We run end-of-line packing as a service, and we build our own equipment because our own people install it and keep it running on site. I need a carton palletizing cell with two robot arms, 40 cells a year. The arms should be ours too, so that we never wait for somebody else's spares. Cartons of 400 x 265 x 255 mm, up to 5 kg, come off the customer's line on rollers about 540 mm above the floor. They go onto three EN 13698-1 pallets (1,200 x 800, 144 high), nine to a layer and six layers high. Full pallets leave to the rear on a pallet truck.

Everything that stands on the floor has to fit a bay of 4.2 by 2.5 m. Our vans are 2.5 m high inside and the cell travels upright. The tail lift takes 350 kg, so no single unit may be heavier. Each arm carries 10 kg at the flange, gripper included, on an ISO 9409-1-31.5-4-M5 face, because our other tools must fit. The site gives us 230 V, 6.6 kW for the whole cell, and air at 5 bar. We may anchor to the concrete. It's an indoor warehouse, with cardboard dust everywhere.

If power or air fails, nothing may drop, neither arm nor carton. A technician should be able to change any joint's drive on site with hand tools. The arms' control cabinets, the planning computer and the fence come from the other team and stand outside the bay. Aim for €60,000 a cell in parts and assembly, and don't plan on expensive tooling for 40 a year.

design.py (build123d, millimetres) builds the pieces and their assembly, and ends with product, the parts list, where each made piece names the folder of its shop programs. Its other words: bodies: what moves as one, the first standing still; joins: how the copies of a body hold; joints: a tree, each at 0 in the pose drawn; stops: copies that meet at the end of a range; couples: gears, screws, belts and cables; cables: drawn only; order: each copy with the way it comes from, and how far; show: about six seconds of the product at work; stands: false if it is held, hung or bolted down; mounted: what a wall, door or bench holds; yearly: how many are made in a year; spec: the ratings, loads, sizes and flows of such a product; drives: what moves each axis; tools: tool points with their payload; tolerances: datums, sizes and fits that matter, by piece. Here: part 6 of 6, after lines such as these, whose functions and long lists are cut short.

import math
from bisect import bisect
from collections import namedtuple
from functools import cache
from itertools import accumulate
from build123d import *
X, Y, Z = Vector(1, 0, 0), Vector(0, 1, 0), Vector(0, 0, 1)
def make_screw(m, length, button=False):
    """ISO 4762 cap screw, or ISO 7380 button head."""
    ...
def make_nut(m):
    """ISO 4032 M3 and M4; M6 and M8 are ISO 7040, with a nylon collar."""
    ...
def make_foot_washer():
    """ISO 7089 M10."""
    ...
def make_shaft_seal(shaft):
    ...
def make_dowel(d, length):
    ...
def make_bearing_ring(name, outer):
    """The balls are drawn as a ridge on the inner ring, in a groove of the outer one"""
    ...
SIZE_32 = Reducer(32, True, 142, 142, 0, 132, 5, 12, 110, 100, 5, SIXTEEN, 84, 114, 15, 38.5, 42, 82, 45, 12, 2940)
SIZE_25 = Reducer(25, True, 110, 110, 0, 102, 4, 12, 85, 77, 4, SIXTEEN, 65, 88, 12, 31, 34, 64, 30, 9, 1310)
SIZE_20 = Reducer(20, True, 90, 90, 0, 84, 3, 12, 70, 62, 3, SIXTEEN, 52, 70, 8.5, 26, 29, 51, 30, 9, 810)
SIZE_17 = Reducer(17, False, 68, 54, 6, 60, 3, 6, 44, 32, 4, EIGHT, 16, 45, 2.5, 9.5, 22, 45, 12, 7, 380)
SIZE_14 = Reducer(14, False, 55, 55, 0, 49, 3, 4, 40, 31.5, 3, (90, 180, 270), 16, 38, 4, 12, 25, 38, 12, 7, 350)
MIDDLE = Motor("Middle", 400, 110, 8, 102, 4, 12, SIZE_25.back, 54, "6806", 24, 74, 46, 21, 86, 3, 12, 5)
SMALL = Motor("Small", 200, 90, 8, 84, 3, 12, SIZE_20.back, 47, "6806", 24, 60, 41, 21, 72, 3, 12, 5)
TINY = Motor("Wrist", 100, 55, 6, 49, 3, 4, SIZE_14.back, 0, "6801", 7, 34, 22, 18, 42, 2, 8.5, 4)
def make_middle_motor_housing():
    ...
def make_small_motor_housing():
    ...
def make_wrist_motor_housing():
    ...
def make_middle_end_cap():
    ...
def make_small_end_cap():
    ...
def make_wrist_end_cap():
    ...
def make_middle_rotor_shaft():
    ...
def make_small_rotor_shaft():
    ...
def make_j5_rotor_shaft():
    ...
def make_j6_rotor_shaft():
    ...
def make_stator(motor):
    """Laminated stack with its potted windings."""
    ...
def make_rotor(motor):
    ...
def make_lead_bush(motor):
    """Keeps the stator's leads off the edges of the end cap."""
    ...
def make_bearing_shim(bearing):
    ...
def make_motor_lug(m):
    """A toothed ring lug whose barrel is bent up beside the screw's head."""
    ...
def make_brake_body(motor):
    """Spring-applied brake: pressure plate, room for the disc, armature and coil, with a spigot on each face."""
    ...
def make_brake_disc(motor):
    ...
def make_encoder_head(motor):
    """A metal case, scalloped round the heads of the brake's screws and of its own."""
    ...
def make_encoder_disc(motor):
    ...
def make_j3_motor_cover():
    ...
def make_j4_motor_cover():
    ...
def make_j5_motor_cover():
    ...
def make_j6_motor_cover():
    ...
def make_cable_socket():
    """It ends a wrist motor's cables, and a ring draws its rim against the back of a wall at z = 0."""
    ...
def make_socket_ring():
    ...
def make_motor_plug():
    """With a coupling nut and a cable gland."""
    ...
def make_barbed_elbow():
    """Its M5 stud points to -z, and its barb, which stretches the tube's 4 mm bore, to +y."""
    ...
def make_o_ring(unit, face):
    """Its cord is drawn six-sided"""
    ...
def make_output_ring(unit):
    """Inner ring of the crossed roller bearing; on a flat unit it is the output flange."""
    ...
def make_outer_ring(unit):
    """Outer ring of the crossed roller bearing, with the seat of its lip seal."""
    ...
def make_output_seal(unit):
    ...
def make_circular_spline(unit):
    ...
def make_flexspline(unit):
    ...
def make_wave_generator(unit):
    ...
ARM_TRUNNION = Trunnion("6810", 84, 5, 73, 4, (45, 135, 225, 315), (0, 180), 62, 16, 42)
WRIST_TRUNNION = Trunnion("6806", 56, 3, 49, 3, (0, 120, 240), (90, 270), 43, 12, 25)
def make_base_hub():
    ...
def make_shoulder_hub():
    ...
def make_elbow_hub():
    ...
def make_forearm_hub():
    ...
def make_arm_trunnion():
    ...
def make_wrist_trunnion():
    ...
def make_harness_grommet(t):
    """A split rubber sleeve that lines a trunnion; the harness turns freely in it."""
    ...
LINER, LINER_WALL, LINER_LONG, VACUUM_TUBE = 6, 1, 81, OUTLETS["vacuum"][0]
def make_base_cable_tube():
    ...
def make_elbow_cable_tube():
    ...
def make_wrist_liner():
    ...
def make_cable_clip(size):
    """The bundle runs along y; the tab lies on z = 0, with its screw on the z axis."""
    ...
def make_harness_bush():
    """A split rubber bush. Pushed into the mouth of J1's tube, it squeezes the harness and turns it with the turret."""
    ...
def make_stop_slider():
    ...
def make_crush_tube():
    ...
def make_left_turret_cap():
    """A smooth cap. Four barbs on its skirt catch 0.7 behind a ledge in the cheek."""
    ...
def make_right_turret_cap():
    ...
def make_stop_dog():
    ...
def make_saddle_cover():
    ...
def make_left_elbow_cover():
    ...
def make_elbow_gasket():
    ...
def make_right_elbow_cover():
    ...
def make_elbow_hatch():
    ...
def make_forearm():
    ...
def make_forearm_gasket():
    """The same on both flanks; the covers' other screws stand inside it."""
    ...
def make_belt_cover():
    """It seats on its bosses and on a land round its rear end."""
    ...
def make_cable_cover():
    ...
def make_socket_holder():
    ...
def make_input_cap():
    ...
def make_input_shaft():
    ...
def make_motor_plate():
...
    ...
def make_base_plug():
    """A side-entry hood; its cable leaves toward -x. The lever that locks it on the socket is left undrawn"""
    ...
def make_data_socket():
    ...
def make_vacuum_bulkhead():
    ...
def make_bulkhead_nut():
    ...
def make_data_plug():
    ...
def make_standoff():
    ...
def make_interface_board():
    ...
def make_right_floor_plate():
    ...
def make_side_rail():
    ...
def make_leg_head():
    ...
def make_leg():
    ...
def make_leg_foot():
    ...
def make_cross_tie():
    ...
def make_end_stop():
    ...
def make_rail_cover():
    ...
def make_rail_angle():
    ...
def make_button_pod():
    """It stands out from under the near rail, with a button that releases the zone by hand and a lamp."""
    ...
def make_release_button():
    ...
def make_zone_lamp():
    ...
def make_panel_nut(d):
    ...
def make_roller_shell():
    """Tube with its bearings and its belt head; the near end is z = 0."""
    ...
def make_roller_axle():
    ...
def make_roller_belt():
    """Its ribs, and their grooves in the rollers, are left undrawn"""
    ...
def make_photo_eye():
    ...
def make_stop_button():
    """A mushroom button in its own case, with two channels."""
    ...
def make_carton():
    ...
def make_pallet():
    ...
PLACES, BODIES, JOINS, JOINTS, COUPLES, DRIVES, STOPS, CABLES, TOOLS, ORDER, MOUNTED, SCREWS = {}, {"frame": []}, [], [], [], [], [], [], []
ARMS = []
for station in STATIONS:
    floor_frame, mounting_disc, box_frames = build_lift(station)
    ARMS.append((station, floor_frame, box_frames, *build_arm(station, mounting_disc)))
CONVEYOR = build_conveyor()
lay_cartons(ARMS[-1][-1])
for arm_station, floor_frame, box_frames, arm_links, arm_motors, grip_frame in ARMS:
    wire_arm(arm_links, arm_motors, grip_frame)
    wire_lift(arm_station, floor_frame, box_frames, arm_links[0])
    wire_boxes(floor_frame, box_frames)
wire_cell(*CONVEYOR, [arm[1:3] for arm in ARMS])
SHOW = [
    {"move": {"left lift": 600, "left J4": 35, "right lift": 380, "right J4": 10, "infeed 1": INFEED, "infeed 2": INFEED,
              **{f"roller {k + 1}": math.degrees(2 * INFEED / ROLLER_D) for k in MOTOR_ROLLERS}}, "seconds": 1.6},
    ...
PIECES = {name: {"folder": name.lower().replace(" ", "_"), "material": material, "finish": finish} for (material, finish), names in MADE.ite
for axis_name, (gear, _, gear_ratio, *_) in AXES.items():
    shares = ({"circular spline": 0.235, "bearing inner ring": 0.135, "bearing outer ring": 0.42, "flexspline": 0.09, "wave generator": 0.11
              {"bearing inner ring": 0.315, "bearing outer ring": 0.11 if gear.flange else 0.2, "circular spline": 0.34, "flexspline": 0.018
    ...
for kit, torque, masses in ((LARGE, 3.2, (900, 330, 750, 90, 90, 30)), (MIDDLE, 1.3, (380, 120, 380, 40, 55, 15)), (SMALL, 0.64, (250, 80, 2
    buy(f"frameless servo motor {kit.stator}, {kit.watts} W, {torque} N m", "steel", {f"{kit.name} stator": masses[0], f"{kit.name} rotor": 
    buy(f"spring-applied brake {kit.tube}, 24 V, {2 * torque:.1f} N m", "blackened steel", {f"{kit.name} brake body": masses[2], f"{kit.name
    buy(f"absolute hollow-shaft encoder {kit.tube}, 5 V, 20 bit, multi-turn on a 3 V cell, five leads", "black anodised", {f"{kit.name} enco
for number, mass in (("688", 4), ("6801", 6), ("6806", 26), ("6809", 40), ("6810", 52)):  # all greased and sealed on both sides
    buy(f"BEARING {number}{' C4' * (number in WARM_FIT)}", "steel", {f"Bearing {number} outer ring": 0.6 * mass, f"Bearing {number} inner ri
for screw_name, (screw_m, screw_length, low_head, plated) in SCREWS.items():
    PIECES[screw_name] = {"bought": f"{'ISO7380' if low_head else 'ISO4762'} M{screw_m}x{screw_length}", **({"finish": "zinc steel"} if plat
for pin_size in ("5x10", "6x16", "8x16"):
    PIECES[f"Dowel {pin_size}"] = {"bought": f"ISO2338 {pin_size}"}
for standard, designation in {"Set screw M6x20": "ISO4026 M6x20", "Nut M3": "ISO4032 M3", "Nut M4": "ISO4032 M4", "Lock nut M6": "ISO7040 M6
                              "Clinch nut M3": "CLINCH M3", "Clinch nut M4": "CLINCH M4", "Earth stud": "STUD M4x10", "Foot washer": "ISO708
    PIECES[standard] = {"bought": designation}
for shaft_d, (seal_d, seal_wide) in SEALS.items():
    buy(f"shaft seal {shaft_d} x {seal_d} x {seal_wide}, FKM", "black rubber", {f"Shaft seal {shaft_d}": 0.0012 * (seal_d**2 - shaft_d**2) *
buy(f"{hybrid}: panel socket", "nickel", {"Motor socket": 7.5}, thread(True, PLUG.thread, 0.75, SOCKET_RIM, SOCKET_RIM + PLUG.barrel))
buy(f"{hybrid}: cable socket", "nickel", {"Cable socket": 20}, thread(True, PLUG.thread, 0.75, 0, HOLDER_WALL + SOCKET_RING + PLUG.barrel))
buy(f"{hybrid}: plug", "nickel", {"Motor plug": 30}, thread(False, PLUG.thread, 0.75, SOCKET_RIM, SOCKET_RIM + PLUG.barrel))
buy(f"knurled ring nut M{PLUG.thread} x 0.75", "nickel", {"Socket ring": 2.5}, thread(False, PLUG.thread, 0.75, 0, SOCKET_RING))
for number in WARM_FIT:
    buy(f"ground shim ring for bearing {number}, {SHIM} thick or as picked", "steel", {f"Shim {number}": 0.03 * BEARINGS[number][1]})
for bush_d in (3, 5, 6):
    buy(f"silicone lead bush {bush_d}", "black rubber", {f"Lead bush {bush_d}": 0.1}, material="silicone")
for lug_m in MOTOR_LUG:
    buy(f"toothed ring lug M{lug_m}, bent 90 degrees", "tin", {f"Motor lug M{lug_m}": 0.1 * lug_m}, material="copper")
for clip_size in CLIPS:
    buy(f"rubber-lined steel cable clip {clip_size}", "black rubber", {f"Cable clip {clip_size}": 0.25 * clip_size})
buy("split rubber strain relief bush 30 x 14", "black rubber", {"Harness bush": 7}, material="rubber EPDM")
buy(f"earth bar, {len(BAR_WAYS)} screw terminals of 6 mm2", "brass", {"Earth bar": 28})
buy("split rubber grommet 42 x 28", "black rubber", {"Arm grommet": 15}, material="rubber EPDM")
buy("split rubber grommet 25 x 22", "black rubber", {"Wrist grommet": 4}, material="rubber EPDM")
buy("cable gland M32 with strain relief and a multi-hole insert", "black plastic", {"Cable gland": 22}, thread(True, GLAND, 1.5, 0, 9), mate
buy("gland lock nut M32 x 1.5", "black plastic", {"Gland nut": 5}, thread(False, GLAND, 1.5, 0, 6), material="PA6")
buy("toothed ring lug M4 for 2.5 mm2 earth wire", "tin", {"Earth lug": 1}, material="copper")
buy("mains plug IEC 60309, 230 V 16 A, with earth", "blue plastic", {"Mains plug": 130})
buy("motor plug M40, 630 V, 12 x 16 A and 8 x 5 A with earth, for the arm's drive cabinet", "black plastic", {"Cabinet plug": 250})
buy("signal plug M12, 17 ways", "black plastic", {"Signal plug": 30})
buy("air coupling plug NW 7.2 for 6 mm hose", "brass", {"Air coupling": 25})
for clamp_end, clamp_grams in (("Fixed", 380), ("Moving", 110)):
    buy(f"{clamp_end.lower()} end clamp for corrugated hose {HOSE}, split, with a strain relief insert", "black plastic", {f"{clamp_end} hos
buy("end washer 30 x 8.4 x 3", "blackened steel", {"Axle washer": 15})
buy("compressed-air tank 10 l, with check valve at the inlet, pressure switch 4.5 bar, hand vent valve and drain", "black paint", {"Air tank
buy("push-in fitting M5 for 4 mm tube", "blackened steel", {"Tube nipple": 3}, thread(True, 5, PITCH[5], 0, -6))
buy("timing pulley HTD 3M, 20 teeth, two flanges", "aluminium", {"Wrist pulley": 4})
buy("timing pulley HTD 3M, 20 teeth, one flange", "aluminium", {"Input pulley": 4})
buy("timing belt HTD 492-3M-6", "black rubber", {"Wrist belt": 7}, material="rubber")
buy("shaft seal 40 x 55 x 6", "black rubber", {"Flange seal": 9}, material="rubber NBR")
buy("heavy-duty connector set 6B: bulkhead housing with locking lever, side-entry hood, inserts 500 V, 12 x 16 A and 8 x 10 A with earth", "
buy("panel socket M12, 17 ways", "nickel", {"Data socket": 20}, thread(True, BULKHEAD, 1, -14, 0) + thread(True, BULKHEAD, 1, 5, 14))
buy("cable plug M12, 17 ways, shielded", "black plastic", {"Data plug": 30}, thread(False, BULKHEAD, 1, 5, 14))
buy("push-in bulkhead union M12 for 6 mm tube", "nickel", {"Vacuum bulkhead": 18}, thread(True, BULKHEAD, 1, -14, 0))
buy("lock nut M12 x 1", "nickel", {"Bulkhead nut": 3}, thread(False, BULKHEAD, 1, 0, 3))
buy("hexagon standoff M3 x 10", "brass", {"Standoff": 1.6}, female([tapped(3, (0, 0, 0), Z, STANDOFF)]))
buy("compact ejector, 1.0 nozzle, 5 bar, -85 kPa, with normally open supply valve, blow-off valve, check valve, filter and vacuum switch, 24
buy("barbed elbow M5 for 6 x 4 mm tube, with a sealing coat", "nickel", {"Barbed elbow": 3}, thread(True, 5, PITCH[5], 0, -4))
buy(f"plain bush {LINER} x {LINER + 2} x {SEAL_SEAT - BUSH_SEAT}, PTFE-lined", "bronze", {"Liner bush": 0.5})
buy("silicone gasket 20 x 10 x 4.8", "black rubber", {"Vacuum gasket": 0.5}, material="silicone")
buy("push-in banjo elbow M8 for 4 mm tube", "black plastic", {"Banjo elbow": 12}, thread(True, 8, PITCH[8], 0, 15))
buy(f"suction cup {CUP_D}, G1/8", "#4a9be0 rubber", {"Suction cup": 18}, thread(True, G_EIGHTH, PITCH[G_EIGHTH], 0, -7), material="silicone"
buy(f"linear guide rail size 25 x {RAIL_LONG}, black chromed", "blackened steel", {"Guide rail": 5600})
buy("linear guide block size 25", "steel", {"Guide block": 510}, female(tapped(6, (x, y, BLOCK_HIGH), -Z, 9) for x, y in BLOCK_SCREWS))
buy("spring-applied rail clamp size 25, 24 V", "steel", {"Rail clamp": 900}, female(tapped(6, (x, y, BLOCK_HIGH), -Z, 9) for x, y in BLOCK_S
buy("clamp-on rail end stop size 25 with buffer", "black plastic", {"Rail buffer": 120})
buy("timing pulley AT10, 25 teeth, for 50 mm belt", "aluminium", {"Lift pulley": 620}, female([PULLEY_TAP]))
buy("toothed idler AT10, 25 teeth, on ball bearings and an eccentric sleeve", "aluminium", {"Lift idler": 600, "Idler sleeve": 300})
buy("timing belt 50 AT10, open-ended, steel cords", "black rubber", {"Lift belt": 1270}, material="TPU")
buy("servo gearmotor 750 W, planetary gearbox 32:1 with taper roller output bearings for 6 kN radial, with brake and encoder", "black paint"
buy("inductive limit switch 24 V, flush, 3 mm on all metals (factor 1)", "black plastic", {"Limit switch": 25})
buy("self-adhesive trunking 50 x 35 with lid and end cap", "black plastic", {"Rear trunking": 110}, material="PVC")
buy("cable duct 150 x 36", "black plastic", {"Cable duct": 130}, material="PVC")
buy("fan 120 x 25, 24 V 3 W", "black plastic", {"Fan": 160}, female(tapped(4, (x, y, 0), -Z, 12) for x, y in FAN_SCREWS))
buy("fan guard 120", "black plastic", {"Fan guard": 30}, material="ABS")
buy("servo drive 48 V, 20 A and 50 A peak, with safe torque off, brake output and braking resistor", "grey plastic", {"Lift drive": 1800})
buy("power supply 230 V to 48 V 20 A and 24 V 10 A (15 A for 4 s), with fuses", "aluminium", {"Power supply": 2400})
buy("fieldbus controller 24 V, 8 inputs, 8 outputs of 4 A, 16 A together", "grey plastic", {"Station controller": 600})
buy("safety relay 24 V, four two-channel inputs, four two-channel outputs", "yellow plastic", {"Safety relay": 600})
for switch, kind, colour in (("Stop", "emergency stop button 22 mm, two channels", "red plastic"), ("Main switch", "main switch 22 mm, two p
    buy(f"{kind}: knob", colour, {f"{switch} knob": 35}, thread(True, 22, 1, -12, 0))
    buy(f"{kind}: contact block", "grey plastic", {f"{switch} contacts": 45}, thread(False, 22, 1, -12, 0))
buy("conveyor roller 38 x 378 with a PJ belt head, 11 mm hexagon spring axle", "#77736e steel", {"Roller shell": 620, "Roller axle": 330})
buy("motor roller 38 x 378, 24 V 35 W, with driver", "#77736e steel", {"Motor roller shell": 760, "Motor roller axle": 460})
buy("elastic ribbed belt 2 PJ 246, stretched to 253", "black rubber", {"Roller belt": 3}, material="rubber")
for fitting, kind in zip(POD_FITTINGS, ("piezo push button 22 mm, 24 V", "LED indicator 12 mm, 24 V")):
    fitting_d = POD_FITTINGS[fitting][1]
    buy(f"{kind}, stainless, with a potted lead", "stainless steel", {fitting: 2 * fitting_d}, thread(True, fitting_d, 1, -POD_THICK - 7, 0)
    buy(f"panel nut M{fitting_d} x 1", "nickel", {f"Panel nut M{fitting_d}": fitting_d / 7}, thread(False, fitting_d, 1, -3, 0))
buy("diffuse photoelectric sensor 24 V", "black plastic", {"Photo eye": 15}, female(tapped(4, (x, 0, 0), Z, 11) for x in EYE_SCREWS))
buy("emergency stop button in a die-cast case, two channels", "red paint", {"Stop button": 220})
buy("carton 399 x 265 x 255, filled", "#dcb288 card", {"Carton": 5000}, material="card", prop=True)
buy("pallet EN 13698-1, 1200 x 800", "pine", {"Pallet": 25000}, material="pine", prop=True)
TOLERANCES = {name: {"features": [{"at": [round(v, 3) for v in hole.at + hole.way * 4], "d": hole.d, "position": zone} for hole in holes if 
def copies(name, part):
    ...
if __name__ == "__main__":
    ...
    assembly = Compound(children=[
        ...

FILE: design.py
        *copies("J2 wave generator", make_wave_generator(SIZE_32)),  # J2 wave generator
        *copies("J2 flexspline", make_flexspline(SIZE_32)),  # J2 flexspline
        *copies("J2 bearing inner ring", make_output_ring(SIZE_32)),  # J2 bearing inner ring
        *copies("J2 circular spline", make_circular_spline(SIZE_32)),  # J2 circular spline
        *copies("J2 bearing outer ring", make_outer_ring(SIZE_32)),  # J2 bearing outer ring
        *copies("J2 lip seal", make_output_seal(SIZE_32)),  # J2 lip seal
        *copies("J2 back O-ring", make_o_ring(SIZE_32, 0)),  # J2 back O-ring
        *copies("J2 output O-ring", make_o_ring(SIZE_32, 1)),  # J2 output O-ring
        *copies("Middle motor housing", make_middle_motor_housing()),  # Middle motor housing
        *copies("Middle end cap", make_middle_end_cap()),  # Middle end cap
        *copies("Middle rotor shaft", make_middle_rotor_shaft()),  # Middle rotor shaft
        *copies("Middle stator", make_stator(MIDDLE)),  # Middle stator
        *copies("Middle rotor", make_rotor(MIDDLE)),  # Middle rotor
        *copies("Shaft seal 30", make_shaft_seal(30)),  # Shaft seal 30
        *copies("Bearing 6806 outer ring", make_bearing_ring("6806", True)),  # Bearing 6806 outer ring
        *copies("Bearing 6806 inner ring", make_bearing_ring("6806", False)),  # Bearing 6806 inner ring
        *copies("Shim 6806", make_bearing_shim("6806")),  # Shim 6806
        *copies("Lead bush 5", make_lead_bush(MIDDLE)),  # Lead bush 5
        *copies("Middle brake body", make_brake_body(MIDDLE)),  # Middle brake body
        *copies("Middle brake disc", make_brake_disc(MIDDLE)),  # Middle brake disc
        *copies("Middle encoder head", make_encoder_head(MIDDLE)),  # Middle encoder head
        *copies("Middle encoder disc", make_encoder_disc(MIDDLE)),  # Middle encoder disc
        *copies("J3 motor cover", make_j3_motor_cover()),  # J3 motor cover
        *copies("Cable clip 16", make_cable_clip(16)),  # Cable clip 16
        *copies("J3 wave generator", make_wave_generator(SIZE_25)),  # J3 wave generator
        *copies("J3 flexspline", make_flexspline(SIZE_25)),  # J3 flexspline
        *copies("J3 bearing inner ring", make_output_ring(SIZE_25)),  # J3 bearing inner ring
        *copies("J3 circular spline", make_circular_spline(SIZE_25)),  # J3 circular spline
        *copies("J3 bearing outer ring", make_outer_ring(SIZE_25)),  # J3 bearing outer ring
        *copies("J3 lip seal", make_output_seal(SIZE_25)),  # J3 lip seal
        *copies("J3 back O-ring", make_o_ring(SIZE_25, 0)),  # J3 back O-ring
        *copies("J3 output O-ring", make_o_ring(SIZE_25, 1)),  # J3 output O-ring
        *copies("Cap screw M4x40", make_screw(4, 40)),  # Cap screw M4x40
        *copies("Motor plug", make_motor_plug()),  # Motor plug
        *copies("Forearm", make_forearm()),  # Forearm
        *copies("Wrist body", make_wrist_body()),  # Wrist body
        *copies("Small motor housing", make_small_motor_housing()),  # Small motor housing
        *copies("Small end cap", make_small_end_cap()),  # Small end cap
        *copies("Small rotor shaft", make_small_rotor_shaft()),  # Small rotor shaft
        *copies("Small stator", make_stator(SMALL)),  # Small stator
        *copies("Small rotor", make_rotor(SMALL)),  # Small rotor
        *copies("Small brake body", make_brake_body(SMALL)),  # Small brake body
        *copies("Small brake disc", make_brake_disc(SMALL)),  # Small brake disc
        *copies("Small encoder head", make_encoder_head(SMALL)),  # Small encoder head
        *copies("Small encoder disc", make_encoder_disc(SMALL)),  # Small encoder disc
        *copies("J4 motor cover", make_j4_motor_cover()),  # J4 motor cover
        *copies("J4 wave generator", make_wave_generator(SIZE_20)),  # J4 wave generator
        *copies("J4 flexspline", make_flexspline(SIZE_20)),  # J4 flexspline
        *copies("J4 bearing inner ring", make_output_ring(SIZE_20)),  # J4 bearing inner ring
        *copies("J4 circular spline", make_circular_spline(SIZE_20)),  # J4 circular spline
        *copies("J4 bearing outer ring", make_outer_ring(SIZE_20)),  # J4 bearing outer ring
        *copies("J4 lip seal", make_output_seal(SIZE_20)),  # J4 lip seal
        *copies("J4 back O-ring", make_o_ring(SIZE_20, 0)),  # J4 back O-ring
        *copies("J4 output O-ring", make_o_ring(SIZE_20, 1)),  # J4 output O-ring
        *copies("Cap screw M3x35", make_screw(3, 35)),  # Cap screw M3x35
        *copies("Wrist motor housing", make_wrist_motor_housing()),  # Wrist motor housing
        *copies("Wrist end cap", make_wrist_end_cap()),  # Wrist end cap
        *copies("J5 rotor shaft", make_j5_rotor_shaft()),  # J5 rotor shaft
        *copies("Wrist stator", make_stator(TINY)),  # Wrist stator
        *copies("Wrist rotor", make_rotor(TINY)),  # Wrist rotor
        *copies("Shaft seal 12", make_shaft_seal(12)),  # Shaft seal 12
        *copies("Bearing 6801 outer ring", make_bearing_ring("6801", True)),  # Bearing 6801 outer ring
        *copies("Bearing 6801 inner ring", make_bearing_ring("6801", False)),  # Bearing 6801 inner ring
        *copies("Shim 6801", make_bearing_shim("6801")),  # Shim 6801
        *copies("Lead bush 3", make_lead_bush(TINY)),  # Lead bush 3
        *copies("Motor lug M2", make_motor_lug(2)),  # Motor lug M2
        *copies("Wrist brake body", make_brake_body(TINY)),  # Wrist brake body
        *copies("Wrist brake disc", make_brake_disc(TINY)),  # Wrist brake disc
        *copies("Wrist encoder head", make_encoder_head(TINY)),  # Wrist encoder head
        *copies("Wrist encoder disc", make_encoder_disc(TINY)),  # Wrist encoder disc
        *copies("Cap screw M2x6", make_screw(2, 6)),  # Cap screw M2x6
        *copies("Cap screw M2x20", make_screw(2, 20)),  # Cap screw M2x20
        *copies("J5 motor cover", make_j5_motor_cover()),  # J5 motor cover
        *copies("Cap screw M2x10", make_screw(2, 10)),  # Cap screw M2x10
        *copies("Wrist pulley", make_wrist_pulley()),  # Wrist pulley
        *copies("Input shaft", make_input_shaft()),  # Input shaft
        *copies("Input cap", make_input_cap()),  # Input cap
        *copies("Input pulley", make_input_pulley()),  # Input pulley
        *copies("J5 wave generator", make_wave_generator(SIZE_17)),  # J5 wave generator
        *copies("J5 flexspline", make_flexspline(SIZE_17)),  # J5 flexspline
        *copies("J5 bearing inner ring", make_output_ring(SIZE_17)),  # J5 bearing inner ring
        *copies("J5 circular spline", make_circular_spline(SIZE_17)),  # J5 circular spline
        *copies("J5 bearing outer ring", make_outer_ring(SIZE_17)),  # J5 bearing outer ring
        *copies("J5 lip seal", make_output_seal(SIZE_17)),  # J5 lip seal
        *copies("J5 back O-ring", make_o_ring(SIZE_17, 0)),  # J5 back O-ring
        *copies("Bearing 688 outer ring", make_bearing_ring("688", True)),  # Bearing 688 outer ring
        *copies("Bearing 688 inner ring", make_bearing_ring("688", False)),  # Bearing 688 inner ring
        *copies("Wrist belt", make_wrist_belt()),  # Wrist belt
        *copies("J6 rotor shaft", make_j6_rotor_shaft()),  # J6 rotor shaft
        *copies("J6 motor cover", make_j6_motor_cover()),  # J6 motor cover
        *copies("Wrist liner", make_wrist_liner()),  # Wrist liner
        *copies("Barbed elbow", make_barbed_elbow()),  # Barbed elbow
        *copies("J6 wave generator", make_wave_generator(SIZE_14)),  # J6 wave generator
        *copies("J6 flexspline", make_flexspline(SIZE_14)),  # J6 flexspline
        *copies("J6 bearing inner ring", make_output_ring(SIZE_14)),  # J6 bearing inner ring
        *copies("J6 circular spline", make_circular_spline(SIZE_14)),  # J6 circular spline
        *copies("J6 bearing outer ring", make_outer_ring(SIZE_14)),  # J6 bearing outer ring
        *copies("J6 back O-ring", make_o_ring(SIZE_14, 0)),  # J6 back O-ring
        *copies("Shaft seal 9", make_shaft_seal(9)),  # Shaft seal 9
        *copies("Tool flange", make_tool_flange()),  # Tool flange
        *copies("Liner bush", make_liner_bush()),  # Liner bush
        *copies("Shaft seal 6", make_shaft_seal(6)),  # Shaft seal 6
        *copies("Forearm hub", make_forearm_hub()),  # Forearm hub
        *copies("Shaft seal 27", make_shaft_seal(27)),  # Shaft seal 27
        *copies("Motor plate", make_motor_plate()),  # Motor plate
        *copies("Cap screw M3x10", make_screw(3, 10)),  # Cap screw M3x10
        *copies("Wrist trunnion", make_wrist_trunnion()),  # Wrist trunnion
        *copies("Wrist grommet", make_harness_grommet(WRIST_TRUNNION)),  # Wrist grommet
        *copies("Flange seal", make_flange_seal()),  # Flange seal
        *copies("Dowel 5x10", make_dowel(5, 10)),  # Dowel 5x10
        *copies("Vacuum gasket", make_vacuum_gasket()),  # Vacuum gasket
        *copies("Socket holder", make_socket_holder()),  # Socket holder
        *copies("Cable socket", make_cable_socket()),  # Cable socket
        *copies("Socket ring", make_socket_ring()),  # Socket ring
        *copies("Cap screw M3x8", make_screw(3, 8)),  # Cap screw M3x8
        *copies("Nut M3", make_nut(3)),  # Nut M3
        *copies("Button screw M3x10", make_screw(3, 10, True)),  # Button screw M3x10
        *copies("Forearm gasket", make_forearm_gasket()),  # Forearm gasket
        *copies("Belt cover", make_belt_cover()),  # Belt cover
        *copies("Cable cover", make_cable_cover()),  # Cable cover
        *copies("Bearing 6810 outer ring", make_bearing_ring("6810", True)),  # Bearing 6810 outer ring
        *copies("Bearing 6810 inner ring", make_bearing_ring("6810", False)),  # Bearing 6810 inner ring
        *copies("Gripper hub", make_gripper_hub()),  # Gripper hub
        *copies("Gripper bracket", make_gripper_bracket()),  # Gripper bracket
        *copies("Cup holder", make_cup_holder()),  # Cup holder
        *copies("Banjo elbow", make_banjo_elbow()),  # Banjo elbow
        *copies("Suction cup", make_suction_cup()),  # Suction cup
        *copies("Tube nipple", make_tube_nipple()),  # Tube nipple
        *copies("Cap screw M5x40", make_screw(5, 40)),  # Cap screw M5x40
        *copies("Dowel 8x16", make_dowel(8, 16)),  # Dowel 8x16
        *copies("Foot washer", make_foot_washer()),  # Foot washer
        *copies("Base hub", make_base_hub()),  # Base hub
        *copies("Shaft seal 42", make_shaft_seal(42)),  # Shaft seal 42
        *copies("Cap screw M5x16", make_screw(5, 16)),  # Cap screw M5x16
        *copies("Crush tube", make_crush_tube()),  # Crush tube
        *copies("Stop slider", make_stop_slider()),  # Stop slider
        *copies("Connector plate", make_connector_plate()),  # Connector plate
        *copies("Base socket", make_base_socket()),  # Base socket
        *copies("Cap screw M4x10", make_screw(4, 10)),  # Cap screw M4x10
        *copies("Data socket", make_data_socket()),  # Data socket
        *copies("Vacuum bulkhead", make_vacuum_bulkhead()),  # Vacuum bulkhead
        *copies("Bulkhead nut", make_bulkhead_nut()),  # Bulkhead nut
        *copies("Standoff", make_standoff()),  # Standoff
        *copies("Interface board", make_interface_board()),  # Interface board
        *copies("Base plug", make_base_plug()),  # Base plug
        *copies("Data plug", make_data_plug()),  # Data plug
        *copies("Stop dog", make_stop_dog()),  # Stop dog
        *copies("Base cable tube", make_base_cable_tube()),  # Base cable tube
        *copies("Harness bush", make_harness_bush()),  # Harness bush
        *copies("Saddle cover", make_saddle_cover()),  # Saddle cover
        *copies("Button screw M4x10", make_screw(4, 10, True)),  # Button screw M4x10
        *copies("Shoulder hub", make_shoulder_hub()),  # Shoulder hub
        *copies("Cap screw M5x30", make_screw(5, 30)),  # Cap screw M5x30
        *copies("Arm trunnion", make_arm_trunnion()),  # Arm trunnion
        *copies("Cap screw M4x16", make_screw(4, 16)),  # Cap screw M4x16
        *copies("Arm grommet", make_harness_grommet(ARM_TRUNNION)),  # Arm grommet
        *copies("Left turret cap", make_left_turret_cap()),  # Left turret cap
        *copies("Right turret cap", make_right_turret_cap()),  # Right turret cap
        *copies("Elbow cable tube", make_elbow_cable_tube()),  # Elbow cable tube
        *copies("Dowel 6x16", make_dowel(6, 16)),  # Dowel 6x16
        *copies("Elbow hatch", make_elbow_hatch()),  # Elbow hatch
        *copies("Elbow hub", make_elbow_hub()),  # Elbow hub
        *copies("Cap screw M4x30", make_screw(4, 30)),  # Cap screw M4x30
        *copies("Elbow gasket", make_elbow_gasket()),  # Elbow gasket
        *copies("Left elbow cover", make_left_elbow_cover()),  # Left elbow cover
        *copies("Right elbow cover", make_right_elbow_cover()),  # Right elbow cover
        *copies("Right floor plate", make_right_floor_plate()),  # Right floor plate
        *copies("Roller axle", make_roller_axle()),  # Roller axle
        *copies("Roller shell", make_roller_shell()),  # Roller shell
        *copies("Roller belt", make_roller_belt()),  # Roller belt
        *copies("Motor roller axle", make_roller_axle()),  # Motor roller axle
        *copies("Motor roller shell", make_roller_shell()),  # Motor roller shell
        *copies("Side rail", make_side_rail()),  # Side rail
        *copies("Leg foot", make_leg_foot()),  # Leg foot
        *copies("Leg", make_leg()),  # Leg
        *copies("Rail angle", make_rail_angle()),  # Rail angle
        *copies("Leg head", make_leg_head()),  # Leg head
        *copies("Lock nut M8", make_nut(8)),  # Lock nut M8
        *copies("Button screw M8x20", make_screw(8, 20, True)),  # Button screw M8x20
        *copies("Lock nut M6", make_nut(6)),  # Lock nut M6
        *copies("Cross tie", make_cross_tie()),  # Cross tie
        *copies("Photo eye", make_photo_eye()),  # Photo eye
        *copies("Button pod", make_button_pod()),  # Button pod
        *copies("Release button", make_release_button()),  # Release button
        *copies("Panel nut M22", make_panel_nut(22)),  # Panel nut M22
        *copies("Zone lamp", make_zone_lamp()),  # Zone lamp
        *copies("Panel nut M12", make_panel_nut(12)),  # Panel nut M12
        *copies("Cap screw M6x35", make_screw(6, 35)),  # Cap screw M6x35
        *copies("Stop button", make_stop_button()),  # Stop button
        *copies("Rail cover", make_rail_cover()),  # Rail cover
        *copies("End stop", make_end_stop()),  # End stop
        *copies("Pallet", make_pallet()),  # Pallet
        *copies("Carton", make_carton()),  # Carton
    ])

product = {
    "name": "Two-arm carton palletizing cell",
    "yearly": 40,
    "pieces": PIECES,
    "bodies": BODIES,
    "joins": JOINS,
    "joints": JOINTS,
    "stops": STOPS,
    "couples": COUPLES,
    "drives": DRIVES,
    "tools": TOOLS,

    "tolerances": TOLERANCES,
    # Supply. Each station takes 230 V, 1.3 kW: mains plug -> 9 mm cable -> main switch in the hood -> fused supply, 48 V 20 A and 24 V 10 A (15 A for 4 s).
    #   Earth: the mains cable's third core -> earth bar in the supply's tray -> bars in the other three trays. Each bar has a wire to its unit and to
    #        its hood's stud; the lift motor's cable has an earth core. The arm's earth comes from its cabinet: base socket -> bar on the connector
    #        plate -> a core in each motor cable -> lug on each motor's housing, which is screwed metal to metal to its link; a wire of its own -> turret.
    #   48 V: 9 mm cable -> lift drive (20 A, 50 A peak) -> 10 mm power and brake cable and 5 mm encoder cable -> lift gearmotor.
    #   24 V: 8 mm cable -> safety relay; 6 mm cable -> station controller; from the units to their fans (two leads each).
    #   Lift drive: inputs for both limit switches (4 mm), an output for the rail clamp (5 mm), and a 6 mm bus cable to the controller.
    #   Station controller: 6 mm bus cable to the arm's cabinet; ejector's two valves and vacuum switch (5 mm); the air tank's pressure switch (4 mm); on the right station also
    #        three motor rollers (1.5 A each, 3.7 A at the start) and both photo eyes (5 mm each); on the left one both release buttons and zone lamps (4 mm each).
    #   Arm: its six servo drives (320 V link; 14 A peak for J1 and J2, 7 A for J3, 4 A for J4, 2 A for J5 and J6) and 24 V brake outputs
    #        stand in a cabinet with a mains line of its own (2 kW), which is left out. Cabinet plug -> three flexing cables (13 mm for J1 and J2,
    #        11 mm for J3 and J4, 11 mm for J5, J6 and the brakes) -> base plug, with 18 phases, the common brake pair and earth; from the base socket
    #        an orange cable (8, 8, 6, 5, 5, 5 mm) to each motor's plug. The plugs of J5 and J6 sit in the forearm.
    #        Signal plug -> 9 mm cable -> data plug -> interface board. The board makes 5 V from a fused 24 V, backs it up with a 3.6 V lithium AA cell
    #        behind a silicon diode and a resistor, and feeds the six encoders (green, 4 mm; five cores: 5 V, ground, battery, A and B).
    #   Air, 5 bar: coupling -> 6 mm hose -> check valve and 10 l tank -> 6 mm hose -> ejector on the platform (46 Nl/min) -> 6 mm vacuum tube through the arm -> wrist liner -> four tubes -> cups.
    #        Without power its supply valve stays open. Without air the tank feeds it for the 10 s that setting down may take; after that its check valve
    #        keeps the vacuum only for a while, since card leaks. The blow-off valve lets a carton go.
    #        The arm lifts only when the vacuum switch reads -60 kPa; four cups then hold 317 N. One open cup keeps it near -25 kPa.
    #   Stop circuit, two channels throughout: the button on each supply hood (5 mm), the one on the conveyor (5 mm, to the left station) and the
    #        fence's guard plug (6 mm) -> safety relay; a 6 mm cable links the two relays. Each relay -> 6 mm cable -> the lift drive's safe torque
    #        off, which drops brake and rail clamp; -> 6 mm cable and plug -> safe torque off and brakes in the arm's cabinet; -> 5 mm cable ->
    #        the supply of the controller's outputs, which stops the rollers. The fence round the cell is left out.
    "cables": CABLES,
    "order": ORDER,
    "show": SHOW,
    "stands": False,
    "mounted": MOUNTED,  # floor plates and conveyor feet are anchored to the floor; the pallets only stand on it
    "spec": {"grams": 660000, "volts": 230, "watts": 6600,  # two stations of 1.3 kW, and two arms of 2 kW through their cabinets
             "loads": [{"on": tool["on"], "newtons": 200, "way": [0, 0, -1], "at": tool["at"]} for tool in TOOLS],  # the payload, speeding up at 1 g
             "flows": [{"of": "air", "bar": 0.85, "in": grip.point((*CUPS[0], HOLDER_END + 10)), "out": grip.point(-Z * LINER_LONG), "bore": 2} for *_, grip in ARMS]},
}
